Hospital cleaning teams want corridors, wards and treatment rooms disinfected at night, without staff breathing the agent. They need a self-driving robot that spreads a dry fog of hypochlorous acid, hydrogen peroxide or chlorine dioxide solution. It follows a mapped route, avoids people and objects, and returns to its dock.

Staff fill it from a jug and must be able to see the level. One person must be able to roll it away, even with a flat battery. A stop button must cut drive and fog without software. Touching anything must stop the robot.

The existing dock has two sprung contacts, 110 and 140 mm above the floor, and supplies 29.2 V at 4 A.

The maker builds small service machines. It has an assembly hall and a general machine shop, and buys from the usual suppliers of castings, mouldings, sheet work, formed plastics, extrusions, printed parts, seals and electronics.

| Target | Value |
|---|---|
| Yearly volume | 300 |
| Clear width for driving and turning on the spot | 600 mm |
| Overall height | 1,550 mm at most |
| Height at which fog leaves | 1,250 mm at least |
| Filling height | 1,200 mm at most |
| Solution carried | 10 litres (10 kg) |
| Fog output | 1.5 l/h at least |
| Run time at that output | 4 h |
| Dry mass | 45 kg at most |
| Travel speed | 0.7 m/s at least |
| Stop from full speed, damp level floor (friction 0.4) | 0.3 m at most |
| Ramps | 5° |
| Door strips | 4 mm |
| Tooling, whole product | €70,000 at most |
| Making cost | €5,500 at most |

The designer's answer:

**What the corridor and the ramp ask**

I plan on 38 kg dry and 48 kg full. On a 5° ramp the full robot is pulled back by 48 × 9.81 × sin 5° = 41 N. Rolling drag at 3 % adds 14 N, and 0.3 m/s² of acceleration another 14 N. On 140 mm wheels that is 69 N × 0.07 m / 2 = 2.4 N m per wheel.

The 600 mm turning width decides the plan. The outline is 385 × 420 mm with round corners, and the drive axle runs through its middle. The farthest corner sweeps a circle of about 505 mm.

**Where each mass and each wheel goes**

| Choice | Taken | Rejected |
|---|---|---|
| Drive axle | In the middle | 140 mm further back: circle grows to about 740 mm |
| Ground contact | Rockers, each with a drive wheel and a rear castor | Rigid chassis: a 4 mm strip under the front castors lifts the drive wheels 2.2 mm |
| | | Sprung wheels set for the empty robot's 168 N: the full ramp needs friction 69/168 = 0.41 |
| Solution | Tank in the body, fog blown up a fixed mast | Tank at the head: centre of mass rises about 165 mm |
| Fog discs | Shallow basin under the tank lid | On the tank floor: depth changes by 170 mm as it empties |

A fixed mast reaches the fog height within the height limit, so nothing has to slide.

**Keeping the drive wheels loaded**

Each rocker's wheel is 70 mm ahead of the pivot, and its castor touches the floor 85 mm behind. The wheel therefore takes 85/155 = 55 % of the pivot's load, plus the motor's weight. I estimate 203 N on both drive wheels when full. This load grows with the tank's, so the ramp needs friction of only 69/203 = 0.34.

The rocker moves 6.4° one way and 3.5° the other before rubber stops catch it. That covers a 12 mm sill under any wheel.

The motors are bought hub motors, rated 3 N m and 8 N m peak against the 2.4 N m needed. They need no gearbox, and two 6003 bearings in each carry about 100 N. At 109 rpm they give 0.8 m/s.

The pivot pin is cantilevered from its post. Wheel and castor load it with 102 N × 48 mm + 62 N × 11 mm = 5.6 N m, or 33 MPa in a 12 mm pin. Three times that in a jolt is 99 MPa, about half the 190 MPa that 303 stainless steel bears at the least before it yields.

**Fog from a constant depth**

A small pump lifts solution into the basin, and two overflows hold 35 mm over six ultrasonic discs. The unit is rated 1.8 l/h, which leaves room over the 1.5 asked. Ten litres stand 170 mm deep in the tank, below the basin.

The blower draws room air through a filter and a foam duct, so body air stays out of the fog. At an estimated 16 m³/h, air rises through the 65 mm mast bore at 16/3600/0.00332 = 1.3 m/s. Six ports of 20 mm point up and outward. Condensate runs back down the mast, whose bore holds no wires.

**Materials that survive the agent, tools that suit 300 a year**

Chlorine solutions pit stainless steel, so the tank, basin, pipes and head are plastic. The atomizer's case and small fasteners in the wet zone are 316; their life must be tested. The robot also drives in its own fog, so zinc-plated castors and brackets, contact strips and boards must be tried in it, and coated or changed where they corrode.

Injection moulds for shells 840 mm tall would break the tooling limit. Formed ABS needs one simple tool per cover. Only the two head halves and the contact block justify injection moulds.

| Pieces | Material | Process and what it asks |
|---|---|---|
| Shells, base cover, bumpers | ABS, 3 mm | Vacuum forming: drafted sides, routed openings |
| Tank | HDPE, 5 mm | Rotomoulding: wide radii; the wall shows the level |
| Basin, drip tray | PVC | Vacuum forming: 3° and 4° draft |
| Tank lid; mast socket | PVC | Routing; turning |
| Head bowl and cap | PVC, 3 mm | Injection moulding: even walls, R1.5 inside |
| Chassis plate | S355, 3 mm | Laser, powder coat |
| Body floor | S235, 3 mm | Laser, powder coat |
| Decks, tank shelf | 5052 aluminium | Laser; shelf folded |
| Rocker arms, pivot posts | 6061-T6 | Milling |
| Frame posts | 6063-T6, 20 × 20 profile | Sawn and tapped |
| Brackets | DC01, 2 mm | Laser, folding, zinc |
| Lid and duct seals | Silicone sponge | Lid seal die-cut; duct sawn |

**Stopping, touching and pushing**

Each motor has a 3 N m brake that closes when its supply fails. Together they hold 6/0.07 = 86 N, and the tyres grip with about 80 N at friction 0.4, against the ramp's 41 N. The stop button's two normally closed contacts drop two relays in series and both brakes.

Lidar, two depth cameras and four ultrasonic rangers slow the robot first. The bumpers slide 5 mm on sprung pins and press a sensing edge after 2 mm, which switches at about 30 N. They are touch switches for about 0.1 m/s, not buffers. A blow at 0.8 m/s can hurt, so a safety-rated scanner must trip the stop circuit before contact; its fit and price have to be worked out.

A release button lifts the brakes from the battery. Without current, two hand screws press on the rockers' tails. Thirteen turns press each tail down 6 mm, 97 mm behind the pivot, which tilts the rocker 3.6°. That lifts the drive wheels about 6 mm, and the robot rolls on its castors. Ten turns would lift them only 3 mm, too little for a 4 mm strip.

**Battery and leads**

A 29.2 V dock suits eight lithium iron phosphate cells, 25.6 V. I estimate 169 W at 1.5 l/h. With a tenth kept in reserve, 4 h needs 4 × 169/0.9 = 751 Wh; 30 Ah gives 768 Wh. The pack's underside lies 23 mm above the floor, which keeps its 6.5 kg low.

The harness rises through two grommeted holes at the rear and is tied to three of the posts. Motor leads have slack loops for the rockers. Leads enter the tank through glands.

**Building and opening it**

Chassis, rockers and deck come first, then base cover, bumpers, body floor and posts. The top deck follows, and the tested tank slides in from behind. Front shell, rear shell, mast and battery close the build.

For service the rear shell comes off over the drain coupling, and the tank slides out on its tray after its rear strap, leads and riser sleeve are freed. The battery drops out below, so a service stand must carry robot and pack; how the robot is lifted onto it and held there has to be worked out. The price of a one-piece base cover is that the body must come off to reach the lidar or motor driver.

**Check against the brief**

| Target | Verdict |
|---|---|
| 600 mm width | Met: 505 mm turning circle; castors and touch skin may widen it by 95 mm at most |
| Height; fog height | Met: 1,403 mm; 1,390 mm |
| Filling height | Met: 1,060 mm over the cap |
| 10 litres; visible level | 10 litres met. Level to be tested: the window stands about 40 mm off the unlit tank, so it reads true only at eye level. Ticks on the tank's own wall and a lamp behind it must cure that. The screen shows the level too, from the float sender in the tank. Fog stops with 1 litre left |
| Fog output | To be tested: discs rated 1.8 l/h |
| Disinfection; staff's air | Effect on germs to be tested to EN 17272. Not shown that staff breathe no agent: nothing in the model keeps them out of a fogged room or tells when it is fit to enter. A delayed start, a fog stop when someone comes in and a waiting time from air measurements have to be worked out |
| Mapped route; avoiding people and objects; return to dock | To be tested: the model has lidar, cameras and computer, but their software must be proved on a mapped floor with dummies and objects in the way |
| 4 h | To be tested: 691 Wh/169 W = 4.1 h, which leaves under 4 W for scanner, touch skin and the tank's lamp. Safety scanners commonly take more, so room must be found for a larger pack; at 1.8 l/h and 190 W the present one lasts only 3.6 h |
| Dry mass | Met on the estimate of 38 kg; the changes still to come may add 7 kg |
| Speed | Met: 0.8 m/s |
| Stop in 0.3 m | To be tested: an estimated 195 N on the braking tyres grips with 0.4 × 195 = 78 N; 48 × 0.8²/(2 × 78) = 0.20 m, plus the brakes' closing time |
| 5° ramp | Met by torque; slips below a friction of about 0.35, as driving takes a little load off the tyres |
| 4 mm strips | Missed at a crawl: square on, the full front castors need at least 96 N and the tyres grip with at most 81 N at friction 0.4. At 0.3 m/s momentum should carry it over; to be tested. The rear castors need about 90 N and fail likewise. Larger wheels on all four castors must cut that push; I have yet to size them |
| Stop on touch | Missed above 87 mm and on the flanks between the bumpers: nothing there feels a touch, and only the sensors guard it. A touch-sensing skin must cover these parts, with its lead outside the mast's bore; its thickness and cost are open. Sensors, screen, vents and tyres must stay bare, and still feel nothing. At the bumpers, to be tested |
| Stop without software | Met by the circuit |
| Rolling with a flat battery | Met on a level floor without strips, after winding both screws. The braked tyres then clear a 4 mm strip by about 2 mm, but the castors catch on it: square on, the full front pair needs a push of about 48 × 9.81/2 × 0.65 = 153 N, while 48 × 9.81 × 0.14/1 = 66 N at a height of 1 m tips the robot forward. The larger castors, further out, must cure this too. Two castors still need locks that a foot can reach past the bumpers, set first, or it can run off on a ramp |
| Dock | Met: strips at 110 and 140 mm; a full charge takes at least 30/4 = 7.5 h |
| Tooling, making cost | Not costed: all tools and parts need quotes before release; formed covers, the rotomoulded tank and laser-cut plates serve both. Scanner and touch skin could overrun the making cost, so they must be priced first |

The robot is tall for its base. About 27 N on the screen lifts the empty robot's front castors, until the droop stops catch the body within 3.5°. A high sill hit at full speed can pitch it onto its bumper, so the cameras must see sills. The castors must stand further out, within the 600 mm turning width, so that no sill tips it over and only a harder push does; how far depends on the swing of their larger wheels. Even with castors 300 mm from the middle, 38 × 9.81 × 300/946 = 118 N on the screen, 946 mm up, tips the empty robot, so a warning not to lean on it is printed on the front shell, under the screen. The front castors will still lift at about 27 N, as the body rocks on the rockers' pivots. Pivots further back must raise that force, and have to be worked out together with the castors.

To the buyer: some changes are still to come, and the model that follows has none of them yet. Its release waits for them all: the scanner, the touch skin, the larger pack, the changed castors with their locks, the moved pivots, the tank's ticks and lamp, the safeguards for staff's air, and the service stand.

design.py (build123d, millimetres) builds the pieces and their assembly, and ends with product, the parts list, where each made piece names the folder of its shop programs. Its other words: bodies: what moves as one, the first standing still; joins: how the copies of a body hold; joints: a tree, each at 0 in the pose drawn; stops: copies that meet at the end of a range; rolls: how it runs on the floor; springs: their two ends; cables: drawn only; order: each copy with the way it comes from, and how far; show: about six seconds of the product at work; along: threaded on before the wire is fixed; bends: pressed aside as the other moves; carries: the load of its use; yearly: how many are made in a year; spec: the ratings, loads, sizes and flows of such a product; drives: what moves each axis; tools: tool points with their payload. Part 1 of 5:

FILE: design.py
"""Self-driving dry-fog disinfection robot. The front faces -y; the origin is on the floor, midway between the drive wheels."""
import functools
import math
from bisect import bisect

from build123d import *


# Covers, all vacuum formed
WALL = 3
BOND = 0.1  # glue line behind a cover
SEAM_GAP = 0.4  # between the front and the rear shell
SIDE_DRAFT = 1.5  # flanks and top fall away from the seam at y = 0

# Body: contours as (distance from the middle, height, radius of that corner)
FOOT, TOP = 198, 1037
FLANK = [(183.5, 150, 0), (180, 480, 2500), (162, 842, 220), (110, TOP, 36), (0, TOP, 0)]
FRONT = [(199.5, 150, 0), (166, 835, 200), (72, TOP, 15), (0, TOP, 0)]
BACK = [(198.5, 150, 0), (178, 850, 250), (160, TOP, 15), (0, TOP, 0)]
PLAN = [(150, 50, 10), (480, 44, 8), (800, 28, 5), (885, 20, 0.1), (TOP, 14, 0.1)]  # height, corner radius, crown of the face
BACK_PLAN = [(150, 50, 8.4), (600, 40, 8.6), PLAN[2], (885, 20, 3.5), PLAN[4]]
BODY_LEVELS = [*range(250, 751, 50), 785, 812, 838, 862, 886, 910, 934, 958, 980, 996, 1008]
TOP_EDGE = FRONT[2][2]
COLLAR_R, COLLAR_H, COLLAR_SLOPE = 36, 1.5, 38  # neck of the shells round the mast
SCREEN_W, SCREEN_H, SCREEN_Z, SCREEN_R = 155, 104, 946, 3.5  # opening, seen from the front
DISPLAY, SCREEN_GASKET_T = (172, 132, 8), 3  # 8 inch module behind it
RAIL_W, RAIL_L, RAIL_PITCH = 10, 90, 70
BROW = dict(root=(60, -155, 851), lip=(52, -178, 825), foot=(96, -167, 727))  # right-hand corners of the hood over the camera
SCOOP = dict(lip=(49, -177, 823), root=(41, -153, 803), foot=(90, -168.5, 730))  # and of the hollow under it
SCOOP_RIM = dict(lip=(50.5, -178.3, 825), root=(44, -159, 776), foot=(94, -168.7, 730))  # and of the bevel that breaks its edge
BROW_R, RIDGE_WALL = 7, 1.15  # the sheet does not follow the ridge to its tip, and stays so much thicker behind it
EYE_W, EYE_H, EYE_Z = 82, 13, 811.5
PANEL_Z, PANEL_W, PANEL_R = (207, 410), (284, 256), 20  # foot and top of the black recess
PANEL_T, PANEL_DEPTH, PANEL_RAMP, PANEL_BEVEL, PANEL_LAP, PANEL_LEDGE = 2, 14, 28, 14, 10, 30
POCKET_W, POCKET_Z, POCKET_DEPTH = 92, (216, 244), 5
HATCH_W, HATCH_H, HATCH_Z, HATCH_LAP, HATCH_T, HATCH_CORNER, HATCH_HOLE = 220, 134, 283, 18, 3, 28, 3.8
HATCH_PITCH, HATCH_SEAL = 75, (12, 2)  # of its screws; the sponge tape that they pass through
GAUGE, GAUGE_Z, GAUGE_LAP, GAUGE_TICK = (14, 170), 524, 6, (10, 0.5, 0.3)  # the level shows through the tank's wall and this slot in the back
FULL_Z, GAUGE_PITCH, GAUGE_TICKS = 592, 34, 5  # a tick for each 2 litres, up to 10
VENT_L, VENT_W, VENT_PITCH = (36, 52, 56, 52, 36), 6, 10  # two round groups of slots: the blower's intake, and the body's vent
GRILLE, GRILLE_CORNER, GRILLE_PITCH = (82, 108, 2), 24, 92  # each group is in a grille that two thumb screws hold over its filter
DUCT_D, DUCT_BORE, DUCT_SQUEEZE = 80, 60, 3
FILTER_D, FILTER_T, FILTER_SEAT_T = 70, 4, 6
SEAM_TAPE, SEAM_TAPE_FOOT = (16, 2), 959  # under the seam of the roof
STOP_Y = 133  # on the roof behind the mast, where a blow on the stop button goes down between the wheels
BUTTON_AT, RELEASE_AT = (72, 935), (-72, 935)  # x and z on the back
LUG_L, LUG_H, LUG_T, LUG_FALL, LUG_SCREW_Y, LUG_FOOT_Y = 56, 20, 36, 1.75, 14, 20
TAB_T, TAB_Z = 12, (530, 945)
LUG_FLOAT, SEAM_HOLE, LUG_SEAT = 7, 5, 10  # wide holes for the lugs' and the seam's screws; depth for the upper lugs' inserts

# Base cover and bumpers
BASE_PLAN = (182, 197, 48, 10)  # at the top: half width, half depth, corner radius, crown
BASE_Z, BASE_DRAFT, BASE_EDGE = (24, 175), 1, 4
ARCH_R, ARCH_X, ARCH_BEVEL = 84, 192, 22
NECK, NECK_Y, NECK_TOP, NECK_CORNER = (236, 176), 72, 197, 32  # raised middle behind the lidar
RECESS_W, RECESS_Z, RECESS_R = (276, 263), 95, 24
RECESS_BACK, RECESS_BACK_W, RECESS_SILL = -175, 242, 122
LINER_PLAN = [(138, -215), (138, -160), (120, -132), (116, -92), (96, -58)]
LINER_TOP, LINER_W, LINER_FOOT, LINER_BACK, LINER_EDGE = 172, 282, 87, -48, 4
LINER_SCREW_X = 128  # a screw in each upper corner of the recess
SCALLOP = (170, 16, 0.8)  # under the lidar's view: width, length, depth
WINDOW, WINDOW_R, PANE_T = (88, 13), (7, 3.2), 1.5  # in the sill; its lower corners are rounder
SILL_PANE, SILL_PANE_R = (100, 27), 6  # bonded all round behind that opening
LIGHT_Z, LIGHT_W, LIGHT_MID, LIGHT_SPAN = 167, 9, 37, 72  # LIGHT_MID: degrees from the x axis toward the front
BUMPER_Z, BUMPER_OUT, BUMPER_LIP, BUMPER_EDGE, BUMPER_END = (20, 87), 11.5, 7.5, 4.5, 92
BUMPER_TRAVEL = 5
GUIDE, GUIDE_Y, PIN_X, PIN_Z = (110, 50, 27.5), -145, 40, 56
PIN_D, PIN_SHOULDER, PIN_THREAD, BOSS_D, BOSS_Y = 8, 11, 8, 17, -192
GUIDE_BORES = (PIN_D, PIN_D + 0.5)  # one guides its pin; the other is wide, and only keeps the bumper level
BUMPER_SPRING = dict(wire=1.1, outer=14.2, active_coils=6, free_length=28)
EDGE_Z, EDGE_T, EDGE_END, EDGE_LEAD = (71, 81), 5, 102, (112, 76)  # sensing edge behind each bumper, and y and z of its lead
CONTACT, CONTACT_Z, CONTACT_PITCH, CONTACT_Y, CONTACT_SINK = (80, 14, 3), (110, 140), 60, 202, 6.8  # charging strips, behind the bumper's line
BLOCK, BLOCK_WALL, BLOCK_BOSS, BLOCK_LEAD = (104, 60), 2.5, (7.6, 7), 8
CHARGE_AT = (-68, 125)  # x and z of the socket for a mains charger, beside the strips
RANGER_D, RANGER_Z, RANGER_X, RANGER_Y = 18, 135, 95, 116
RANGER_NOTCH = (16, 16)  # in the deck's edge, where each ranger's lead passes as the cover is lowered: width, depth

# Running gear: each swing arm is a rocker with a drive wheel ahead of its pivot and a rear castor behind it, so the wheels' load grows with the tank's
WHEEL_D, WHEEL_W, TRACK = 140, 45, 300
AXLE_Z, AXLE_D, AXLE_FLAT = WHEEL_D / 2, 16, 6.5
ARM_X, ARM_T, PIVOT_Y, PIVOT_Z, PIVOT_D = 113, 20, 70, 94, 12
ARM_BUMP, ARM_DROOP = 6.4, 3.5  # degrees: a sill of 12 under any wheel, or the foot of a 5 degree ramp
ARM_NOSE, ARM_TAIL, ARM_BELLY, ARM_ENDS = (99, 109), (88, 103), 82, (-54, 176)
CAP, CAP_PITCH = (ARM_T, 50, 8), 32  # its screws are tightened to 7 N m
PIVOT_POST, PIVOT_PITCH, PIVOT_WINDOW = (20, 40), 28, (42, 16, 130)  # it stands between chassis and deck; its window's length, width and height
BUSH_L, BUSH_FLANGE, PIVOT_CLIP = 9, (20, 1), (9, 1.1, 18.5)
PIN_PRESS, PIN_PLAY = 0.03, 0.04  # on the pivot pin's diameter: in its post, and in the bushes
ROD_Y, ROD_HOLE, ROD_TOP = -42, 10.5, 139  # the bolt through the arm's nose, which carries its rubber stops
JACK_AT, JACK_D, JACK_L, JACK_HEAD, JACK_TRAVEL = (118, 169), 6, 80, (24, 10), 13  # wound down by hand on the arm's tail, it lifts the braked wheel 6 mm, clear of a door strip
BRAKE_R, BRAKE_Z, BRAKE_PLATE_T, BRAKE_GAP, BRAKE_DOME = (22.5, 42), (13, 27), 4, 0.2, 34.5  # in each hub motor, outward from the wheel's middle
BUMP_D, DROOP_D = 13, 18
CASTOR_Y = (-145, 140)  # the front pair is bolted under the chassis, the rear pair screwed into the arms
CASTOR_STEM, CASTOR_COLLAR, CASTOR_ROOM = (10, 15), 4, 46  # its thread; its shoulder above the chassis' underside; its hole in the chassis

# Frame
CHASSIS_Z, CHASSIS_T = 70, 3
DECK, DECK_Z, DECK_SINK = (326, 341, 5), 164, 11.4
FLOOR_Z, FLOOR_T = 200, 3
SHELF_Z, SHELF_L, SHELF_DROP, SHEET = 415, 310, 36, 3
TOP_DECK_Z, TOP_DECK = 830, (296, 284)
PILLAR_D, PILLAR_X, PILLAR_Y = 16, 152, 92
GAP_POST_D, GAP_POST_BORE, GAP_POSTS = 7, 4.2, [(112, -164), (108, -97)]
SPACERS, COVER_SCREWS = [(98, 8), (98, 138)], [(70, 0), (70, 146)]
POST, POST_X, POST_Y = 20, 130, 120
HARNESS_X, HARNESS_Y, HARNESS_D = 40, 120, 30
BATTERY, BATTERY_Z, BATTERY_PAD = (150, 176, 134), 23, (120, 100, 10)
BATTERY_POCKET, BATTERY_PORT_Y, BATTERY_DATA_X = (48, 38, 34), 62, 16  # in its upper rear edge; the sockets face up
TRAY_T, TRAY_L, TRAY_W, TRAY_HOLES = 2, 100, 198, (180, 76)
LIDAR_Y, LIDAR_D, LIDAR_Z, LIDAR_HOLES, LIDAR_BRACKET = -121, 76, 128, 44, (116, 54, 96)
CAMERA, CAMERA_HOLES, CAMERA_FOOT = (90, 22, 20), 45, (52, -183)
LENSES, LENS_D, MASK = (-28, -8, 12, 30), 9, (80, 16, 2)
DRIVER, DRIVER_Y, DRIVER_HOLES = (136, 64, 30), 140, (126, 50)
COMPUTER, COMPUTER_Y, COMPUTER_HOLES = (160, 84, 46), -122, (148, 60)
SPEAKER_AT = (88, 50)
RISER_X, RISER_Y, RISER_D, PLUG_HOLE = 130, 90, 25, 16.2  # the harness passes the top deck here; the buttons' lead ends in a GX16 socket
TIE, TIE_Z, BUNDLE_R, BUNDLE_Y = (4.8, 1.2), (480, 670), 7.2, 103  # below it the harness is tied to three of the posts

# Boards: size, and where their sockets stand
BOARD_T, BOARD_MARGIN, STANDOFF_L = 1.6, 5, 12
POWER_BOARD, POWER_Y = (180, 108), 47
POWER_PORTS = dict(battery=(-68, 40), drive=(12, 40), fog=(34, 40), charge=(-80, -4), buttons=(68, 42), brake1=(82, 28), brake2=(82, 14),
                   socket=(-48, -47), computer=(-14, -46), display=(16, -46), relays=(46, -46), control=(64, -46))
CONTROL_BOARD, CONTROL_Y = (150, 60), -42
CONTROL_PORTS = dict(supply=(56, -22), host=(20, -22), relays=(-18, -22), fog=(-40, -22), can=(-58, 22), bumper1=(-44, 22), bumper2=(-32, 22), lamp1=(-20, 22), lamp2=(-10, 22),
                     ranger1=(13, 22), ranger2=(28, 22), ranger3=(43, 22), ranger4=(58, 22))
FOG_BOARD, FOG_X = (60, 110), -88
FOG_PORTS = dict(supply=(0, 46), atomizer=(21, 26), blower=(23, 6), pump=(23, -8), valve=(23, -22), tank=(23, -36), basin=(6, -47), control=(-23, -14))
LAMP_R, LAMP_W, LAMP_ROOT, LAMP_HOLES, LAMP_LED_R, LAMP_PORT = 43.5, 48, 8, (19, 16), 40.5, (12, 0)

# Fog unit
TANK, TANK_WALL, TANK_R, TANK_EDGE = (224, 290, 290), 5, 30, 14
DRIP, DRIP_T, DRIP_DRAFT = (229, 298, 16), 2, 4
WELL, WELL_AT, WELL_PLAY = (92, 70, 36.5), (46, 107), 4  # in the drip tray, under the tank's outlet; it sits in a notch of the shelf
WEEP_D, WEEP_AT, WEEP_Y = 12, (78, 388), (139, 197)  # leads what the tray catches out through the back
MOUTH, LID, LID_T, GASKET_T, LID_SPACER = (144, 172), (194, 212), 10, 7, (8, 5)
LID_SCREWS = [(85, 0), (84, 84), (30, 96)]
BASIN, BASIN_Y, BASIN_Z, BASIN_T, BASIN_DRAFT = (122, 118, 80), -19, 598, 2.5, 3
HANGER_D, HANGERS, FEED_AT, VALVE_AT = 12, [(48, -66), (48, 28)], (-33, 28), (18, 25)
ATOMIZER, ATOMIZER_Y, ATOMIZER_HOLES, DISC_DEPTH = (90, 66, 22), -22, 70, 35
PUMP_Z, PUMP_H = 426, 56
PROBE_AT, FLOAT_AT, GLANDS = (60, 66), (48, -22), [(52, -44), (28, 76), (24, 52)]
STEMS = dict(tank=284, basin=82)  # the floats have a density of 0.75: the tank's swims down to its last litre, the basin's rises at 2 under the weirs' sills
FLOATS = dict(tank=(20, 12, 2), basin=(18, 20, 4))  # across, high, and how far over its stem's end each comes to rest
INLET, INLET_AT = (26, 26), (-44, 60)
BLOWER_D, BLOWER_T, BLOWER_X, BLOWER_MOUTH, BLOWER_EAR = 76, 30, 23, 46, 43  # BLOWER_MOUTH: from its axis down to its outlet
BRACKET_FEET = [(28, 27.5), (46, 27.5)]  # from the inlet, as seen from the back
BAFFLE, BAFFLE_T = (46, 36, 25), 3
FILLER_Y, FILLER_PIPE, FILLER_D, FUNNEL_D, FUNNEL_H, FUNNEL_TOP = 70, 32, 45, 58, 56, 1026.8
FUNNEL_MOUTH, FUNNEL_GASKET_T, BLOWER_GASKET_T, WASHER_T = 48, 8, 6, 2
CAP_THREAD, CAP_LEAD, CAP_SHOULDER, CAP_END, CAP_GRIP = 42, 2, -20, -32, 54  # M42 x 2
CAP_FLANGE, CAP_WING, CAP_GROOVE = 4, (12, 20), 40.1
OUTLET_AT, OUTLET_HOLE, OUTLET_L = (24, 96), 20, 26  # in the tank's floor
DRAIN_Y, DRAIN_Z = 199, 398  # the drain coupling's mouth lies 5 inside the bumper when that is pressed home
DRAIN_NOSE, DRAIN_HEX = (24, 20), (30, 26)  # across and long; the rear shell slides off over the round nose
DRAIN_HOLES = dict(tray=25, shell=40)  # the shell's grommet has a membrane, which follows the tank's play
STRAP_W, STRAP_RISE, PAD_T = 20, 32, 3
STRAP_LIP, STRAP_PLAY = (160, 22), 2  # the lips hold the tank fore and aft
RUBBER_SQUEEZE, FOAM_SQUEEZE = 0.2, 0.3  # share of their thickness that soft pieces give
SOCKET_D, SOCKET_FLANGE, SOCKET_PCD, SOCKET_H, SOCKET_STOP = 82, 102, 92, 84, (26, 32)
SOCKET_FLANGE_T = 8
SEAL_Z, SEAL_GROOVE = (46, 70), (75, 4)  # O-rings 69.5 x 3
RISER_WALL, RISER_Z, LID_SPIGOT_L = 5, 768, 40
SLEEVE_L, SLEEVE_WALL, CLIP_W = 50, 4, 9  # it joins riser and lid, and takes up 4 mm of offset or height

# Mast and head
MAST_D, MAST_WALL, NECK_Z = 70, 2.5, 1295
HEAD_R, HEAD_SHOULDER, HEAD_WALL = 111, 98, 3
HEAD_Z = dict(cone=23, rim=41, seam=46, band=64, shoulder=85, top=108)  # above the neck
PORTS, PORT_R, PORT_TILT, PORT_D, DIMPLE = 6, 73, 19, 20, (44, 30, 5)
SPIGOT_L, THROAT_D = 25, 50
HEAD_FILLET = HEAD_WALL / 2  # inside corners of both mouldings

# Worked out from these
CHASSIS_TOP, DECK_TOP, FLOOR_TOP, TOP_DECK_TOP = CHASSIS_Z + CHASSIS_T, DECK_Z + DECK[2], FLOOR_Z + FLOOR_T, TOP_DECK_Z + SHEET
TANK_Z = SHELF_Z + DRIP_T
TANK_TOP = TANK_Z + TANK[2]
LID_Z = TANK_TOP + LID_SPACER[1]
LID_TOP = LID_Z + LID_T
SEAT, FEED_SEAT = 6, 4  # depths of the lid's sockets for filler and feed pipe; the lid over the drill's point closes the feed pipe
WASHER_GAP = WASHER_T * (1 - RUBBER_SQUEEZE)
SLEEVE_Z = (LID_Z + LID_SPIGOT_L + RISER_Z - SLEEVE_L) / 2
BLOWER_RISE = BLOWER_MOUTH + BLOWER_GASKET_T * (1 - FOAM_SQUEEZE)
VENT_X, VENT_Z = BLOWER_X - INLET_AT[0], LID_TOP + BLOWER_RISE  # in line with the blower's eye
DRAIN_X = OUTLET_AT[0]
HATCH_GAP = HATCH_SEAL[1] * (1 - FOAM_SQUEEZE)
MAST_Z = TOP_DECK_TOP + SOCKET_STOP[1]
GUIDE_FRONT, GUIDE_BACK, GUIDE_Z = GUIDE_Y - GUIDE[1] / 2, GUIDE_Y + GUIDE[1] / 2, CHASSIS_Z - GUIDE[2]
DROOP, BUMP = math.radians(ARM_DROOP), math.radians(ARM_BUMP)
DROOP_TOP = PIVOT_Z + (ARM_NOSE[0] - PIVOT_Z) / math.cos(DROOP) - (PIVOT_Y - ROD_Y + DROOP_D / 2) * math.tan(DROOP)
BUMP_FOOT = PIVOT_Z + (ARM_NOSE[1] - PIVOT_Z) / math.cos(BUMP) + (PIVOT_Y - ROD_Y + BUMP_D / 2) * math.tan(BUMP)
PIVOT_X = ARM_X - ARM_T / 2 - BUSH_FLANGE[1] - PIVOT_POST[0] / 2
JACK_Z = FLOOR_Z - JACK_HEAD[1]  # stowed, its head is nipped against the body's floor
TAP_DEPTH = 14  # blind threads
LEAD_IN = 0.5  # chamfer at the mouth of a bore
CLEAR = {3: 3.4, 4: 4.5, 5: 5.5, 6: 6.6, 10: 10.2}  # holes that screws pass through
CLINCH = {4: (5.4, 7.9, 2), 5: (6.4, 8.7, 2), 6: (8.7, 11, 4)}  # self-clinching nuts: hole, diameter, height
UP, DOWN = (Align.CENTER, Align.CENTER, Align.MIN), (Align.CENTER, Align.CENTER, Align.MAX)
SIDES = (-1, 1)


# ---------------------------------------------------------------- shapes that several pieces share
def both(points):
    """The points and their mirror images across x = 0."""
    return [(side * x, y) for x, y in points for side in SIDES]


def grid(w, d, x=0, y=0):
    return [(x + i * w / 2, y + j * d / 2) for j in SIDES for i in SIDES]


def facing(point, way):
    return Plane(point, z_dir=way).location


def between(rows, z):
    k = min(max(bisect([row[0] for row in rows], z), 1), len(rows) - 1)
    a, b = rows[k - 1], rows[k]
    return [p + (q - p) * (z - a[0]) / (b[0] - a[0]) for p, q in zip(a[1:], b[1:])]


def rounded_polygon(corners):
    """A face from corners (x, y, radius)."""
    with BuildSketch() as outline:
        Polygon(*[c[:2] for c in corners], align=None)
        for x, y, r in corners:
            if r:
                fillet(outline.vertices().sort_by_distance((x, y, 0))[0], r)
    face = outline.face()
    return face if face.normal_at().Z > 0 else -face


def symmetric(corners):
    """The same from the corners of its right half."""
    return rounded_polygon([*corners, *[(-x, y, r) for x, y, r in reversed(corners)]])


def corner_centre(w, f, r, crown):
    """Centre of the corner round between a drafted flank and a crowned face, and the face's radius."""
    big = ((w - r) ** 2 + crown ** 2) / (2 * crown)
    out, along = Vector(1, 0).rotate(Axis.Z, -SIDE_DRAFT), Vector(0, -1).rotate(Axis.Z, -SIDE_DRAFT)
    start = Vector(w, 0) - out * r
    reach = start - Vector(0, big - f)
    b = reach.dot(along)
    return start + along * (math.sqrt(b * b - reach.dot(reach) + (big - r) ** 2) - b), big


def half_plan(w, f, r, crown, grow=0, past=0):
    """Edges of the front half of a plan: flank, corner, crowned face, corner, flank; past the seam by past."""
    centre, big = corner_centre(w, f, r, crown)
    out, ahead = Vector(1, 0).rotate(Axis.Z, -SIDE_DRAFT), (centre - Vector(0, big - f)).normalized()
    b, m, c = (centre + way * (r + grow) for way in (out, (out + ahead).normalized(), ahead))
    a = Vector(b.X + (past - b.Y) * math.tan(math.radians(SIDE_DRAFT)), past)
    a2, b2, m2, c2 = (Vector(-p.X, p.Y) for p in (a, b, m, c))
    return [Edge.make_line(a, b), Edge.make_three_point_arc(b, m, c), Edge.make_three_point_arc(c, (0, -f - grow), c2),
            Edge.make_three_point_arc(c2, m2, b2), Edge.make_line(b2, a2)]


def closed(edges):
    return Wire([*edges, Edge.make_line(edges[-1] @ 1, edges[0] @ 0)])


def base_plan(grow):
    edges = half_plan(*BASE_PLAN, grow)
    face = Face(Wire([*edges, *[e.rotate(Axis.Z, 180) for e in edges]]))
    return face if face.normal_at().Z > 0 else -face


def contour(corners, wall):
    """Rows (height, distance) along a rounded contour, moved in by wall."""
    with BuildLine() as line:
        FilletPolyline([c[:2] for c in corners], radius=[c[2] for c in corners[1:-1]])
    rows = {}
    for edge in line.edges():
        for k in range(41):
            point, way = edge @ (k / 40), edge % (k / 40)
            way = way if way.X < 0 else -way
            z = round(point.Y + wall * way.X, 6)
            rows[z] = max(rows.get(z, 0), point.X - wall * way.Y)
    return sorted(rows.items())


@functools.cache
def body(side, wall=0, past=0, below=0):
    """The front (-1) or rear (1) half of the body as a solid, wall inside its skin."""
    flank, face = contour(FLANK, wall), contour(FRONT if side < 0 else BACK, wall)
    crest = [TOP - TOP_EDGE + (TOP_EDGE - wall) * math.sin(math.radians(a)) for a in (-15, 0, 15, 30, 45, 57, 68, 79, 90)]
    sections = []
    for z in [FOOT - below, *BODY_LEVELS, *crest]:
        r, crown = between(PLAN if side < 0 else BACK_PLAN, z)
        tilt = SIDE_DRAFT * min(max((z - 450) / 300, 0), 1)  # gives the top its draft
        edges = half_plan(between(flank, z)[0], between(face, z)[0], r - wall, crown, past=past)
        sections.append(Rot(0, 0, 90 + 90 * side) * Pos(0, 0, z) * Rot(tilt, 0, 0) * closed(edges))
    return Solid.make_loft(sections)


def belly(rows):
    """The straight lower front of the body, through rows (height, depth under the skin)."""
    flank, face = contour(FLANK, 0), contour(FRONT, 0)
    return Solid.make_loft([Pos(0, 0, z) * closed(half_plan(between(flank, z)[0], between(face, z)[0], *between(PLAN, z), -depth, -100)) for z, depth in rows], ruled=True)


def seen(solid, start, way):
    """The plane that touches solid where a ray meets it, its z pointing out and its x level."""
    point, normal = min(solid.find_intersection_points(Axis(start, way)), key=lambda hit: (hit[0] - Vector(start)).length)
    normal = normal if normal.dot(Vector(way)) < 0 else -normal
    return Plane(point, Vector(0, 0, 1).cross(normal), normal)


def on_back(x, z):
    return seen(body(1), (x, 400, z), (0, -1, 0))


def lug_frame(z, gap=BOND):
    """Inside the right flank, at the seam: x points out and z up the slope."""
    skin = seen(body(1), (400, 0.01, z), (-1, 0, 0))
    out = Vector(skin.z_dir.X, 0, skin.z_dir.Z).normalized()
    return Plane((skin.origin.X - (WALL + gap) / out.X, 0, z), out, (-out.Z, 0, out.X))


def lug_seat(side):
    """Where an insert enters a lug's face, in the lug's frame."""
    fall = math.radians(LUG_FALL)
    return Plane((-LUG_SCREW_Y * math.tan(fall), side * LUG_SCREW_Y, 0), z_dir=(math.cos(fall), side * math.sin(fall), 0))


def on_base(x, y, z):
    """On the base cover's back, or on its side if y is given."""
    return seen(tub(0), (x, y, z), (-x, 0, 0)) if y else seen(tub(0), (x, 400, z), (0, -1, 0))


def wedge(faces, inside, grow):
    """The convex solid between planes, each through three points and moved out by grow."""
    solid = Solid.make_box(400, 160, 400, Plane(Vector(inside) - Vector(200, 80, 200)))
    for a, b, c in [map(Vector, face) for face in faces]:
        normal = (b - a).cross(c - a).normalized()
        normal = normal if normal.dot(a - Vector(inside)) > 0 else -normal
        solid = solid.split(Plane(a + normal * grow, z_dir=normal), Keep.BOTTOM)
    return solid


def left(point):
    return (-point[0], *point[1:])


@functools.cache
def front_form(wall=0, past=0, below=0):
    """The front half with its camera hood and the hollow under it."""
    root, lip, foot = BROW.values()
    faces = [(root, lip, left(lip)), (lip, foot, left(foot)), (root, lip, foot), tuple(map(left, (root, lip, foot)))]
    brow = wedge(faces, (0, -160, 800), -wall)
    brow = brow.fillet(BROW_R - wall / 2, [e for e in brow.edges() if min(v.Y for v in e.vertices()) < lip[1] + 2 * WALL and max(v.Z for v in e.vertices()) > EYE_Z])
    brow &= Solid.make_box(300, 60, 170, Plane((-150, -200, 710)))
    form = body(-1, wall, past, below) + brow
    for (lip, root, foot), grow in ((SCOOP.values(), wall), (SCOOP_RIM.values(), RIDGE_WALL * wall)):
        cheeks = [(lip, root, left(root)), (lip, root, foot), tuple(map(left, (lip, root, foot)))]
        hollow = wedge(cheeks, (0, -175, 780), grow) & wedge([(root, foot, left(foot))], (0, -175, 780), wall)
        form -= hollow.fillet(wall, hollow.edges().filter_by(lambda e: max(v.Y for v in e.vertices()) > root[1])) if wall else hollow
    return (form + mast_neck(-1, wall, past, below)).solid()


@functools.cache
def rear_form(wall=0, past=0, below=0):
    return (body(1, wall, past, below) + mast_neck(1, wall, past, below)).solid()


def mast_neck(side, wall, past, beyond):
    slope, rims = math.radians(COLLAR_SLOPE), []
    for rise in (-10, beyond):
        r = COLLAR_R + (WALL - wall) / math.cos(slope) - rise * math.tan(slope)
        edges = [Edge.make_three_point_arc((r, 0), (0, -r), (-r, 0))]
        if past:
            flare = r + past * math.tan(math.radians(SIDE_DRAFT))
            edges = [Edge.make_line((flare, past), (r, 0)), *edges, Edge.make_line((-r, 0), (-flare, past))]
        rims.append(Rot(0, 0, 90 + 90 * side) * Pos(0, 0, TOP + COLLAR_H + rise) * closed(edges))
    return Solid.make_loft(rims, ruled=True)


def drafted(grow, z0, z1, edge):
    """The base's plan, grown by grow at z1 and widening down to z0, with its top edge rounded."""
    solid = Solid.extrude_taper(Pos(0, 0, z1) * -base_plan(grow), (0, 0, z0 - z1), -BASE_DRAFT)
    return solid.fillet(edge, solid.faces().sort_by(Axis.Z)[-1].edges())


@functools.cache
def tub(wall):
    return drafted(-wall, BASE_Z[0] - 20, BASE_Z[1] - wall, BASE_EDGE - wall)


@functools.cache
def base_form(wall=0, below=0):
    """The base cover as a solid: tub, wheel arches and neck."""
    with BuildPart() as form:
        add(tub(wall))
        inner = BASE_PLAN[0] - 6
        bevel = math.atan2(ARCH_X - BASE_PLAN[0], ARCH_BEVEL)
        for turn in (0, 180):
            arches = []
            for x, lean in ((inner, 0), (ARCH_X - wall, BASE_DRAFT)):
                r = ARCH_R - (x - BASE_PLAN[0] + wall / math.cos(bevel)) / math.tan(bevel)
                rim = [Edge.make_line((r + 2, -AXLE_Z), (r, 0)), Edge.make_three_point_arc((r, 0), (0, r), (-r, 0)), Edge.make_line((-r, 0), (-r - 2, -AXLE_Z))]
                arches.append(Rot(0, 0, turn) * Pos(x, 0, AXLE_Z) * Rot(0, -lean, 0) * Plane.YZ.location * closed(rim))
            add(Solid.make_loft(arches, ruled=True))
        with BuildSketch(Plane.XY.offset(BASE_Z[1] - 6)):
            with Locations((0, NECK_Y)):
                RectangleRounded(NECK[0] + 10 - 2 * wall, NECK[1] + 10 - 2 * wall, NECK_CORNER - wall)
        extrude(amount=NECK_TOP - wall - BASE_Z[1] + 6, taper=8)
        fillet(form.faces().sort_by(Axis.Z)[-1].edges(), 5 - wall)
        fillet(form.faces().filter_by(Plane.XY).sort_by(Axis.Z)[-2].inner_wires()[0].edges(), 3 + wall)
        split(bisect_by=Plane.XY.offset(BASE_Z[0] - below))
    return form.part


def along_y(face, y0, y1):
    """A face drawn in x and z, drawn out from y0 to y1."""
    return Solid.extrude(Pos(0, y0, 0) * (Plane.XZ * face), (0, y1 - y0, 0))


def screen_opening():
    return symmetric([(SCREEN_W / 2, SCREEN_Z + k * SCREEN_H / 2, SCREEN_R) for k in SIDES])


def eye_opening():
    with BuildSketch() as slot:
        with Locations((0, EYE_Z)):
            SlotOverall(EYE_W, EYE_H)
    return slot.face()


def panel_opening():
    return symmetric([(PANEL_W[0] / 2, PANEL_Z[0], 3.5), (PANEL_W[1] / 2, PANEL_Z[1], PANEL_R)])


def hatch_outline(inset=0):
    return symmetric([(HATCH_W / 2 - inset, HATCH_Z + k * (HATCH_H / 2 - inset), HATCH_CORNER - inset) for k in SIDES])


def vent_openings():
    with BuildSketch() as openings:
        with Locations(*both([(VENT_X, VENT_Z)])):
            Circle(FILTER_D / 2)
    return openings.faces()


def gauge_opening():
    with BuildSketch() as slot:
        with Locations((0, GAUGE_Z)):
            SlotOverall(GAUGE[1], GAUGE[0], rotation=90)
    return slot.face()


def recess_outline(gap=0):
    """The opening in the base's front, drawn on past its top."""
    top, foot = (w / 2 - gap for w in RECESS_W)
    return symmetric([(foot, RECESS_Z + gap, RECESS_R - gap), (top, LINER_TOP - 4, 0), (top, BASE_Z[1] + 15, 0)])


def liner_plan(gap=0):
    face = symmetric([(x, y, 8 * bool(k)) for k, (x, y) in enumerate(LINER_PLAN)])
    return Face(face.outer_wire().offset_2d(-gap)) if gap else face


LIGHT_CENTRE = corner_centre(*BASE_PLAN)[0]
LIGHT_PLACES = [Pos(side * LIGHT_CENTRE.X, LIGHT_CENTRE.Y) * Rot(0, 0, -90 + side * (90 - LIGHT_MID)) for side in SIDES]


def light_plan(gap=0):
    """The notch for a corner light, about the corner's centre and along +x."""
    with BuildSketch() as notch:
        Circle(BASE_PLAN[2] + 12)
        Circle(BASE_PLAN[2] - LIGHT_W + gap, mode=Mode.SUBTRACT)
        apex = gap / math.sin(math.radians(LIGHT_SPAN / 2))
        Polygon((apex, 0), *[(apex + 100, k * 100 * math.tan(math.radians(LIGHT_SPAN / 2))) for k in SIDES], align=None, mode=Mode.INTERSECT)
        fillet(notch.vertices().sort_by(Axis.X)[:2], 3.5 - gap)
    return notch.face()


def bore(plane, d, depth=2 * WALL, proud=2):
    """A hole that enters a face along its normal."""
    return Solid.make_cylinder(d / 2, depth + proud, plane.offset(-depth))


ENDS = [Rot(0, 0, 0), Rot(0, 0, 180)]  # front and rear, or right and left
LUG_FRAMES = dict(lower=lug_frame(FLOOR_TOP + LUG_H / 2, 0), upper=lug_frame(TOP_DECK_TOP + LUG_H / 2, 2.5 * BOND), middle=lug_frame(TAB_Z[0]), crown=lug_frame(TAB_Z[1]))
LUG_FOOT_X = dict(lower=154, upper=130)
LUG_SEATS = [Plane(end * frame.location * lug_seat(side).location) for frame in LUG_FRAMES.values() for end, side in zip(ENDS, (1, -1))]
SEAM_SCREWS = [Plane(seen(body(1), seat.offset(50).origin, -seat.z_dir).origin, z_dir=seat.z_dir) for seat in LUG_SEATS]
HATCH_SCREWS = [on_back(x, HATCH_Z + z) for x, z in [(k * HATCH_PITCH, side * (HATCH_H - HATCH_LAP) / 2) for side in SIDES for k in (-1, 0, 1)] + both([((HATCH_W - HATCH_LAP) / 2, 0)])]
STOP_PLANE, BUTTON_PLANE, RELEASE_PLANE = seen(body(1), (0, STOP_Y, TOP + 10), (0, 0, -1)), on_back(*BUTTON_AT), on_back(*RELEASE_AT)
DRAIN_PLANE, GAUGE_PLANE, VENT_PLANES = on_back(DRAIN_X, DRAIN_Z), on_back(0, GAUGE_Z), [on_back(side * VENT_X, VENT_Z) for side in SIDES]
GRILLE_HOLES = [(0, side * GRILLE_PITCH / 2) for side in SIDES]
GRILLE_SCREWS = [plane.shift_origin(plane.from_local_coords(hole)) for plane in VENT_PLANES for hole in GRILLE_HOLES]
CHARGE_PLANE = on_base(CHARGE_AT[0], 0, CHARGE_AT[1])
RANGERS = [on_base(side * RANGER_X, 0, RANGER_Z) for side in SIDES] + [on_base(side * 400, RANGER_Y, RANGER_Z) for side in SIDES]
EDGE_HOLES = [on_base(400, side * EDGE_LEAD[0], EDGE_LEAD[1]) for side in SIDES]
SCREEN_PLANE = seen(body(-1), (0, -400, SCREEN_Z), (0, 1, 0))
EYE_PLANE = seen(wedge([(SCOOP["lip"], SCOOP["root"], left(SCOOP["root"]))], (0, -150, 830), 0), (0, -400, EYE_Z), (0, 1, 0))
SILL = Vector(0, RECESS_BACK + BASE_PLAN[1], RECESS_SILL - RECESS_Z).normalized()  # up the sloping floor of the base's recess
SILL_PLANE = Plane(Vector(0, RECESS_BACK, RECESS_SILL) - SILL * 12.5, (1, 0, 0), Vector(1, 0, 0).cross(SILL))
SILL_PANE_DROP = PANEL_T * SILL.Z / SILL.Y  # the opening is cut upright, so it lies further down the slope at the liner's back
PANE_GAP = BOND + PANE_T + MASK[2] * (1 - FOAM_SQUEEZE)  # from a cover's inside to a camera's face
UPPER_CAMERA, LOWER_CAMERA = EYE_PLANE.offset(-WALL - PANE_GAP), SILL_PLANE.offset(-PANEL_T - PANE_GAP)


# ---------------------------------------------------------------- covers
def make_front_shell():  # a warning not to lean on the robot is printed under the screen
    with BuildPart() as shell:
        add(front_form())
        add(front_form(WALL, 1, 1), mode=Mode.SUBTRACT)
        split(bisect_by=Plane.XZ.offset(SEAM_GAP / 2))
        add(along_y(screen_opening(), -200, -60), mode=Mode.SUBTRACT)
        add(along_y(eye_opening(), -200, -135), mode=Mode.SUBTRACT)
        add(along_y(panel_opening(), -210, -150), mode=Mode.SUBTRACT)
    return shell.part


def make_rear_shell():
    with BuildPart() as shell:
        add(rear_form())
        add(rear_form(WALL, 1, 1), mode=Mode.SUBTRACT)
        split(bisect_by=Plane.XZ.offset(-SEAM_GAP / 2), keep=Keep.BOTTOM)
        add([along_y(face, 150, 210) for face in (hatch_outline(HATCH_LAP), gauge_opening(), *vent_openings())], mode=Mode.SUBTRACT)
        add([bore(*hole) for hole in rear_shell_holes()], mode=Mode.SUBTRACT)
    return shell.part


def rear_shell_holes():
    holes = [(plane, SEAM_HOLE) for plane in SEAM_SCREWS] + [(plane, 4) for plane in HATCH_SCREWS + GRILLE_SCREWS]
    holes += [(STOP_PLANE, EMERGENCY_STOP_D + 0.5), (BUTTON_PLANE, PANEL_PUSH_BUTTON_BARREL + 0.5), (RELEASE_PLANE, PANEL_PUSH_BUTTON_BARREL + 0.5)]
    return holes + [(DRAIN_PLANE, DRAIN_HOLES["shell"]), (on_back(*WEEP_AT), WEEP_D + 4), (Plane((0, FILLER_Y, TOP - 1)), FILLER_D + 2)]


HATCH_PLANE = on_back(0, HATCH_Z).offset(HATCH_GAP)
HATCH_SAG = -HATCH_PLANE.to_local_coords(on_back(HATCH_W / 2, HATCH_Z).origin).Z - HATCH_GAP
HATCH_R = (HATCH_W ** 2 / 4 + HATCH_SAG ** 2) / (2 * HATCH_SAG)
HATCH_HOLES = [tuple(HATCH_PLANE.to_local_coords(plane.offset(HATCH_GAP + HATCH_T / 2).origin))[:2] for plane in HATCH_SCREWS]


def crowned(outline, z0, z1):
    """A sheet of that outline, curved like the back, from z0 to z1 at its middle."""
    with BuildPart() as sheet:
        with BuildSketch(Plane.XZ):
            with Locations((0, -HATCH_R)):
                Circle(HATCH_R + z1)
                Circle(HATCH_R + z0, mode=Mode.SUBTRACT)
        extrude(amount=HATCH_H, both=True)
        extrude(outline, 20, both=True, mode=Mode.INTERSECT)
    return sheet.part


def make_hatch():  # bent hot to the crown of the back; it gives access to the boards and their fuses
    with BuildSketch() as outline:
        RectangleRounded(HATCH_W, HATCH_H, HATCH_CORNER)
        with Locations(*HATCH_HOLES):
            Circle(HATCH_HOLE / 2, mode=Mode.SUBTRACT)
    return crowned(outline.sketch, 0, HATCH_T)


def make_hatch_seal():  # as it is stuck round the hatch, with its ends butted at the foot
    width, thickness = HATCH_SEAL
    with BuildSketch() as outline:
        for inset, mode in (((HATCH_LAP - width) / 2, Mode.ADD), ((HATCH_LAP + width) / 2, Mode.SUBTRACT)):
            RectangleRounded(HATCH_W - 2 * inset, HATCH_H - 2 * inset, HATCH_CORNER - inset, mode=mode)
        with Locations(*HATCH_HOLES):
            Circle(HATCH_HOLE / 2, mode=Mode.SUBTRACT)
    return crowned(outline.sketch, -thickness, 0)


def gauge_ticks():
    return [(0, FULL_Z - GAUGE_Z - k * GAUGE_PITCH) for k in range(GAUGE_TICKS)]


def make_level_window():
    with BuildPart() as pane:
        with BuildSketch():
            RectangleRounded(GAUGE[0] + 2 * GAUGE_LAP, GAUGE[1] + 2 * GAUGE_LAP, GAUGE_LAP)
        extrude(amount=PANE_T)
        with Locations(*[(x, y, PANE_T) for x, y in gauge_ticks()]):
            Box(*GAUGE_TICK, align=DOWN, mode=Mode.SUBTRACT)
    return pane.part


def make_vent_grille():
    with BuildPart() as grille:
        with BuildSketch():
            RectangleRounded(*GRILLE[:2], GRILLE_CORNER)
            for row, length in enumerate(VENT_L):
                with Locations((0, (row - len(VENT_L) // 2) * VENT_PITCH)):
                    SlotOverall(length, VENT_W, mode=Mode.SUBTRACT)
            with Locations(*GRILLE_HOLES):
                Circle(CLEAR[3] / 2, mode=Mode.SUBTRACT)
        extrude(amount=GRILLE[2])
    return grille.part


@functools.cache
def panel_form(wall):
    """A block behind the black panel, whose face lies wall under the panel's."""
    (z0, z1), skin = PANEL_Z, WALL + BOND + wall
    ramp = (PANEL_DEPTH - WALL) / PANEL_RAMP
    shift = wall * ramp / 2
    rims = [seen(belly([(z0 - 25, WALL), (z1 + 30, WALL)]), (w / 2, -400, z), (0, 1, 0)).origin for w, z in zip(PANEL_W, PANEL_Z)]
    side = (*rims, rims[0] + Vector(-PANEL_BEVEL, PANEL_DEPTH - WALL - 2, 0))
    ledge = ((0, -194, z0), (50, -194, z0), (0, -184, z0 + 10 * math.tan(math.radians(PANEL_LEDGE))))
    hollow = wedge([side, [left(tuple(p)) for p in side], ledge], (0, -190, z0 + 40), wall)
    floor = belly([(z0 - 25, PANEL_DEPTH + wall), (z1 - PANEL_RAMP + shift, PANEL_DEPTH + wall), (z1 + 40 + shift, wall + WALL - 40 * ramp)])
    face_y = seen(floor, (0, -400, POCKET_Z[0]), (0, 1, 0)).origin.Y - wall
    pocket = []
    for depth in (-2, POCKET_DEPTH + wall):
        y, inset = face_y + depth, depth - wall * math.sqrt(2)
        half = POCKET_W / 2 - inset
        pocket.append(Pos(0, y, 0) * (Plane.XZ * symmetric([(half, POCKET_Z[0] + inset, 7 - inset), (half, POCKET_Z[1] - inset, 12 - inset)]).outer_wire()))
    hollow = (hollow & Solid.make_box(400, 100, z1 - z0 + 45, Plane((-200, -250, z0 - 15)))) - floor
    return (belly([(z0 - 20, skin), (z1 + 25, skin)]) - hollow - Solid.make_loft(pocket, ruled=True)).solid()


def make_black_panel():
    with BuildPart() as panel:
        add(panel_form(0))
        add(panel_form(PANEL_T), mode=Mode.SUBTRACT)
        with Locations((0, -180, FLOOR_TOP + 0.5)):
            Box(PANEL_W[0] + 2 * PANEL_LAP, 60, PANEL_Z[1] + PANEL_LAP - FLOOR_TOP, align=UP, mode=Mode.INTERSECT)
    return panel.part


def base_cover_holes():
    holes = [(Plane((x, y, NECK_TOP)), d) for points, d in ((both(SPACERS), PILLAR_D + 2), (both(COVER_SCREWS), CLEAR[4]), (both([(HARNESS_X, HARNESS_Y)]), HARNESS_D + 10)) for x, y in points]
    holes += [(Plane(seen(tub(0), (x, side * 400, z), (0, -side, 0)).origin, z_dir=(0, side, 0)), BOSS_D + 5) for side in SIDES for x, z in both([(PIN_X, PIN_Z)])]
    holes += [(plane, 5) for plane in EDGE_HOLES] + [(Plane((x, y, BASE_Z[1])), JACK_D + 2) for x, y in JACKS] + [(CHARGE_PLANE, DC_PANEL_SOCKET_NECK + 0.2)]
    holes += [(Plane(on_base(x, 0, z).origin, z_dir=(0, 1, 0)), BLOCK_LEAD) for z in CONTACT_Z for x, y in [(0, 0), *CONTACT_HOLES]]  # leads, and the block's bosses
    return holes + [(plane, RANGER_D + 0.5) for plane in RANGERS]


def make_base_cover():
    with BuildPart() as cover:
        add(base_form())
        add(base_form(WALL, 1), mode=Mode.SUBTRACT)
        add(along_y(recess_outline(), -215, LINER_PLAN[1][1] - 10), mode=Mode.SUBTRACT)
        extrude(Pos(0, 0, LINER_TOP - 2) * liner_plan(), 10, dir=(0, 0, 1), mode=Mode.SUBTRACT)
        for place in LIGHT_PLACES:
            extrude(Pos(0, 0, LIGHT_Z) * place * light_plan(), 12, dir=(0, 0, 1), mode=Mode.SUBTRACT)
        add([bore(*hole) for hole in base_cover_holes()], mode=Mode.SUBTRACT)
    return cover.part


@functools.cache
def bumper_form(wall=0, below=0):
    return drafted(BUMPER_OUT - wall, BUMPER_Z[0] - below, BUMPER_Z[1] - wall, BUMPER_EDGE - wall)


def make_bumper():
    with BuildPart() as bumper:
        add(bumper_form())
        add(bumper_form(WALL, 1), mode=Mode.SUBTRACT)
        extrude(Pos(0, 0, BUMPER_Z[1] - 10) * base_plan(BUMPER_LIP), 12, mode=Mode.SUBTRACT)
        split(bisect_by=Plane.XZ.offset(BUMPER_END))
    return bumper.part


def recess_room(grow):
    """The hollow in the base's front, from which a camera looks up."""
    sections = []
    for run in (28, -grow - 2):
        half, sill = RECESS_BACK_W / 2 + 0.85 * run + 1.3 * grow, RECESS_SILL - run * SILL.Z / SILL.Y - grow / SILL.Y
        outline = symmetric([(half, sill, 12 + run + 1.4 * grow), (half + 3, BASE_Z[1] + 10, 0)])
        sections.append(Pos(0, RECESS_BACK - run, 0) * (Plane.XZ * outline.outer_wire()))
    return Solid.make_loft(sections, ruled=True).split(Plane((0, RECESS_BACK + grow, RECESS_SILL), z_dir=(0, -1, math.tan(math.radians(BASE_DRAFT)))))


@functools.cache
def liner_form(wall):
    """A block inside the base cover, whose face lies wall under the liner's."""
    skin, (width, length, depth) = WALL + BOND + wall, SCALLOP
    top, r = BASE_Z[1] - skin, width ** 2 / (8 * depth)
    block = (Solid.extrude_taper(Pos(0, 0, top) * -base_plan(-skin), (0, 0, LINER_FOOT - 12 - top), -BASE_DRAFT) - recess_room(wall)).solid()
    block = block.fillet(LINER_EDGE - wall, block.faces().sort_by(Axis.Z)[-1].edges())
    dip = Plane((0, RECESS_BACK, top - depth), (1, 0, 0), (0, length, depth))
    return (block - Solid.make_cylinder(r, 2 * length + 10, Plane(dip.from_local_coords((0, -r, -10)), dip.x_dir, dip.z_dir))).solid()


def sill_window():
    """Drawn in x and y."""
    return symmetric([(WINDOW[0] / 2, SILL_PLANE.origin.Y + k * WINDOW[1] / 2, r) for k, r in zip(SIDES, WINDOW_R)])


LINER_SCREWS = [seen(liner_form(0), (side * LINER_SCREW_X, -400, DECK_Z + DECK[2] / 2), (0, 1, 0)) for side in SIDES]


def make_recess_liner():
    with BuildPart() as liner:
        add(liner_form(0))
        add(liner_form(PANEL_T), mode=Mode.SUBTRACT)
        with Locations((0, LINER_BACK, LINER_FOOT)):
            Box(LINER_W, 200, 100, align=(Align.CENTER, Align.MAX, Align.MIN), mode=Mode.INTERSECT)
        extrude(sill_window(), RECESS_SILL + 1, dir=(0, 0, 1), mode=Mode.SUBTRACT)
        with Locations((0, 0, LINER_TOP)):
            with Locations((0, LIDAR_Y)):
                Hole(LIDAR_D / 2 + 1, WALL)
            with Locations(*both(GAP_POSTS)):
                Hole(GAP_POST_D / 2 + 0.5, WALL)
        add([bore(plane, CLEAR[3], PANEL_T + 0.2) for plane in LINER_SCREWS], mode=Mode.SUBTRACT)
    return liner.part


def make_lower_window():  # passes infrared
    with BuildPart() as pane:
        with BuildSketch():
            RectangleRounded(*SILL_PANE, SILL_PANE_R)
        extrude(amount=PANE_T)
    return pane.part


def make_upper_window():  # passes infrared
    with BuildPart() as pane:
        with BuildSketch():
            RectangleRounded(EYE_W + 4, 26, 10)
        extrude(amount=PANE_T)
    return pane.part


def make_camera_mask():  # between a camera and its pane, so that the projector's light is not thrown back into the lenses
    with BuildSketch() as outline:
        RectangleRounded(*MASK[:2], 6)
    return holed(outline.sketch, [([(x, 0) for x in LENSES], LENS_D + 2)], MASK[2])


def light_outline():
    return (light_plan(0.2) & Circle(BASE_PLAN[2]).face()).face()


def make_light_guide():
    r, top = BASE_PLAN[2], BASE_Z[1] - LIGHT_Z
    with BuildPart() as guide:
        Cylinder(r, top, align=UP, rotation=(0, 0, 180))
        fillet(guide.faces().sort_by(Axis.Z)[-1].edges(), BASE_EDGE)
        extrude(light_plan(0.2), 2 * top, both=True, mode=Mode.INTERSECT)
    return guide.part


CONTACTS = [Plane((0, CONTACT_Y, z), (1, 0, 0), (0, 1, 0)) for z in CONTACT_Z]
CONTACT_HOLES = both([(CONTACT_PITCH / 2, 0)])

BLOCK_FACE = Plane((0, CONTACT_Y, sum(CONTACT_Z) / 2), (1, 0, 0), (0, 1, 0))


@functools.cache
def block_form(wall):
    with BuildPart() as form:
        with BuildSketch(BLOCK_FACE.offset(-wall)):
            RectangleRounded(BLOCK[0] - 2 * wall, BLOCK[1] - 2 * wall, 10 - wall)
        extrude(amount=-16, taper=-2)
        fillet(form.faces().sort_by(Axis.Y)[-1].edges(), 3.75 - wall)
    return form.part


def block_seats():
    """The tapered seats of the inserts."""
    return [plane.location * Pos(x, y, 0) * Cone(1.92, 2, BLOCK_BOSS[1], align=DOWN) for plane in CONTACTS for x, y in CONTACT_HOLES]


def make_contact_block():
    seats = block_seats()
    with BuildPart() as block:
        add(block_form(0))
        add([block_form(BLOCK_WALL), tub(-BOND)], mode=Mode.SUBTRACT)
        with Locations(*[plane.location * Pos(x, y, 0) for plane in CONTACTS for x, y in CONTACT_HOLES]):  # they locate it in the cover
            Cone(BLOCK_BOSS[0] / 2 - 0.1, BLOCK_BOSS[0] / 2, BLOCK_BOSS[1], align=DOWN)
        add(seats, mode=Mode.SUBTRACT)
        with Locations(*[plane.location for plane in CONTACTS]):
            Hole(BLOCK_LEAD / 2)
    return block.part


def make_contact_strip():  # its lead is soldered to its back before it is fitted
    with BuildPart() as strip:
        with BuildSketch():
            SlotOverall(*CONTACT[:2])
        extrude(amount=CONTACT[2])
        with Locations(*[(side * CONTACT_PITCH / 2, 0, CONTACT[2]) for side in SIDES]):
            CounterSinkHole(CLEAR[3] / 2, CONTACT_SINK / 2, counter_sink_angle=90)
    return strip.part


def lug_section(thickness):
    """A strip whose face falls away both sides of the seam, as the shells do."""
    fall = LUG_L / 2 * math.tan(math.radians(LUG_FALL))
    return [(0, 0), (-fall, LUG_L / 2), (-thickness, LUG_L / 2), (-thickness, -LUG_L / 2), (-fall, -LUG_L / 2)]


def lug_ends(level):
    """The level planes that a lug stands between, in its own frame."""
    frame = LUG_FRAMES[level]
    return [Plane(frame.location.inverse() * facing((LUG_FOOT_X[level], 0, frame.origin.Z + k * LUG_H / 2), (0, 0, k))) for k in SIDES]


def lug_holes(level):
    """Both kinds are screwed from the side where a straight driver has room: the lower from above, the upper from below."""
    end = lug_ends(level)[level == "lower"]
    return [end.shift_origin(end.origin + Vector(0, side * LUG_FOOT_Y, 0)) for side in SIDES]


def seam_strip(thickness, length):
    """Bonded in the front shell on a jig that copies the decks, it bridges the seam and takes a screw of the rear shell."""
    with BuildPart() as strip:
        with BuildSketch():
            Polygon(*lug_section(thickness), align=None)
        extrude(amount=length / 2, both=True)
        add([bore(lug_seat(side), 5, 8) for side in SIDES], mode=Mode.SUBTRACT)
    return strip.part


def deck_lug(level, d, depth):
    with BuildPart() as lug:
        add(seam_strip(LUG_T, 2 * LUG_H))
        for end in lug_ends(level):
            split(bisect_by=end, keep=Keep.BOTTOM)
        add([bore(plane, d, depth) for plane in lug_holes(level)], mode=Mode.SUBTRACT)
    return lug.part


def make_lower_lug():
    return deck_lug("lower", LUG_FLOAT, LUG_H + 1)


def make_upper_lug():
    return deck_lug("upper", 6, LUG_SEAT)


def make_seam_tab():
    return seam_strip(TAB_T, LUG_H)


RAIL_X = DISPLAY[0] / 2 + 0.5 + RAIL_W / 2
CLAMP_SUNK = WALL + BOND + RAIL_W
DISPLAY_SUNK = CLAMP_SUNK - DISPLAY[2]
RAIL_SEAT = 7.5


def make_screen_rail():  # bonded behind the screen's opening
    with BuildPart() as rail:
        Box(RAIL_W, RAIL_L, RAIL_W, align=UP)
        with Locations(*[(0, side * RAIL_PITCH / 2, RAIL_W) for side in SIDES]):
            Hole(2, RAIL_SEAT)
    return rail.part


def make_screen_clamp():
    with BuildPart() as clamp:
        with BuildSketch():
            RectangleRounded(2 * RAIL_X + RAIL_W, RAIL_L, 5)
            RectangleRounded(130, RAIL_L - 24, 6, mode=Mode.SUBTRACT)
            with GridLocations(2 * RAIL_X, RAIL_PITCH, 2, 2):
                Circle(CLEAR[3] / 2, mode=Mode.SUBTRACT)
        extrude(amount=TRAY_T)
    return clamp.part


def make_screen_gasket():
    with BuildPart() as gasket:
        with BuildSketch():
            RectangleRounded(*DISPLAY[:2], 2)
            RectangleRounded(SCREEN_W + 2, DISPLAY[1] - 14, 2, mode=Mode.SUBTRACT)
        extrude(amount=SCREEN_GASKET_T)
    return gasket.part


def make_air_filter():  # open-cell foam; it lies in the shell's opening, pressed on its seat by the grille, and is picked out from outside to be washed
    with BuildPart() as pad:
        Cylinder(FILTER_D / 2, FILTER_T, align=UP)
    return pad.part


def make_filter_seat():  # bonded behind the body's vent; at the intake the duct's end is the seat
    return tube(DUCT_D, (DUCT_D - DUCT_BORE) / 2, FILTER_SEAT_T)


def stud(wall, point, way):
    """For a rod that runs from a wall along y to the point: its frame there, and the plane of its slanted end in that frame."""
    frame = Plane(point, (wall.z_dir.X, 0, wall.z_dir.Z), (0, way, 0))
    return frame, Plane(frame.location.inverse() * wall.location)


DUCT = stud(VENT_PLANES[0].offset(-WALL), (-VENT_X, INLET_AT[1] + BLOWER_T / 2 - DUCT_SQUEEZE, VENT_Z), -1)


def make_intake_duct():  # bonded in the rear shell and pressed on the blower, which so draws no air through the body
    with BuildPart() as duct:
        Cylinder(DUCT_D / 2, BACK[0][0], align=DOWN)
        split(bisect_by=DUCT[1], keep=Keep.BOTTOM)
        Hole(DUCT_BORE / 2)
    return duct.part


def make_seam_tape():  # as it lies in the front shell; the rear shell closes on its other half
    width, thickness = SEAM_TAPE
    with BuildPart() as tape:
        with BuildSketch(Plane.XZ):
            section = rounded_polygon([*FLANK, (0, FLANK[0][1], 0)])
            add(offset(section, -WALL, mode=Mode.PRIVATE))
            add(offset(section, -WALL - thickness, mode=Mode.PRIVATE), mode=Mode.SUBTRACT)
            with Locations((COLLAR_R + 4, SEAM_TAPE_FOOT)):
                Rectangle(FLANK[0][0], TOP - SEAM_TAPE_FOOT, align=(Align.MIN, Align.MIN), mode=Mode.INTERSECT)
        extrude(amount=width / 2, both=True)
    return tape.part


# ---------------------------------------------------------------- mast and head
def tube(d, wall, length):
    with BuildPart() as pipe:
        Cylinder(d / 2, length, align=UP)
        Hole(d / 2 - wall)
    return pipe.part


def make_mast():
    with BuildPart() as mast:
        add(tube(MAST_D, MAST_WALL, NECK_Z - MAST_Z))
        chamfer(mast.edges().filter_by(GeomType.CIRCLE).group_by(Axis.Z)[0].sort_by(SortBy.RADIUS)[-1], 1)  # leads in past the O-rings
        chamfer(mast.edges().filter_by(GeomType.CIRCLE).group_by(Axis.Z)[-1].sort_by(SortBy.RADIUS)[0], HEAD_FILLET)  # clears the fillet of the bowl's spigot
    return mast.part


def bowl_section():
    """Corners (radius, z, fillet) from the throat up the outside, and back down the inside; z = 0 at the mast's top."""
    w, f, z, spigot = HEAD_WALL, HEAD_FILLET, HEAD_Z, MAST_D / 2 - MAST_WALL - 0.05
    outside = [(THROAT_D / 2, -SPIGOT_L - 2, 0), (spigot - 0.3, -SPIGOT_L, 0), (spigot, 0, f), (MAST_D / 2, 0, 0),
               (HEAD_SHOULDER, z["cone"], 0), (HEAD_R - 0.1, z["rim"], 0), (HEAD_R, z["seam"], 0)]
    lip = [(HEAD_R - w - 0.05, z["seam"], f), (HEAD_R - w - 0.2, z["seam"] + 8, 0), (HEAD_R - w - 2, z["seam"] + 8, 0)]
    inside = [(HEAD_R - w - 2.2, z["rim"] - 2, f), (HEAD_SHOULDER - 0.6 * w, z["cone"] + 0.85 * w, f), (MAST_D / 2 - 1, w - 0.1, 0),
              (spigot - w + 0.1, 1, f + w), (spigot - w - 0.2, 2 - SPIGOT_L, f)]
    return outside + lip + inside + [(THROAT_D / 2, w - SPIGOT_L - 2, 0)]


def make_head_bowl():
    with BuildPart() as bowl:
        with BuildSketch(Plane.XZ):
            add(rounded_polygon(bowl_section()))
        revolve(axis=Axis.Z)
    return bowl.part


DOME_R = (HEAD_SHOULDER ** 2 + (HEAD_Z["top"] - HEAD_Z["shoulder"]) ** 2) / (2 * (HEAD_Z["top"] - HEAD_Z["shoulder"]))
PORT_Z = HEAD_Z["top"] - DOME_R + math.sqrt(DOME_R ** 2 - PORT_R ** 2)
PORT_PLACES = [Rot(0, 0, 360 * k / PORTS - 90) * Pos(PORT_R, 0, PORT_Z) * Rot(0, PORT_TILT, 0) * Pos(0, 0, -DIMPLE[2] - 1) for k in range(PORTS)]
STUB_D, STUB_L, DEFLECTOR_SEAT = 12, 10, 8  # carries the deflector
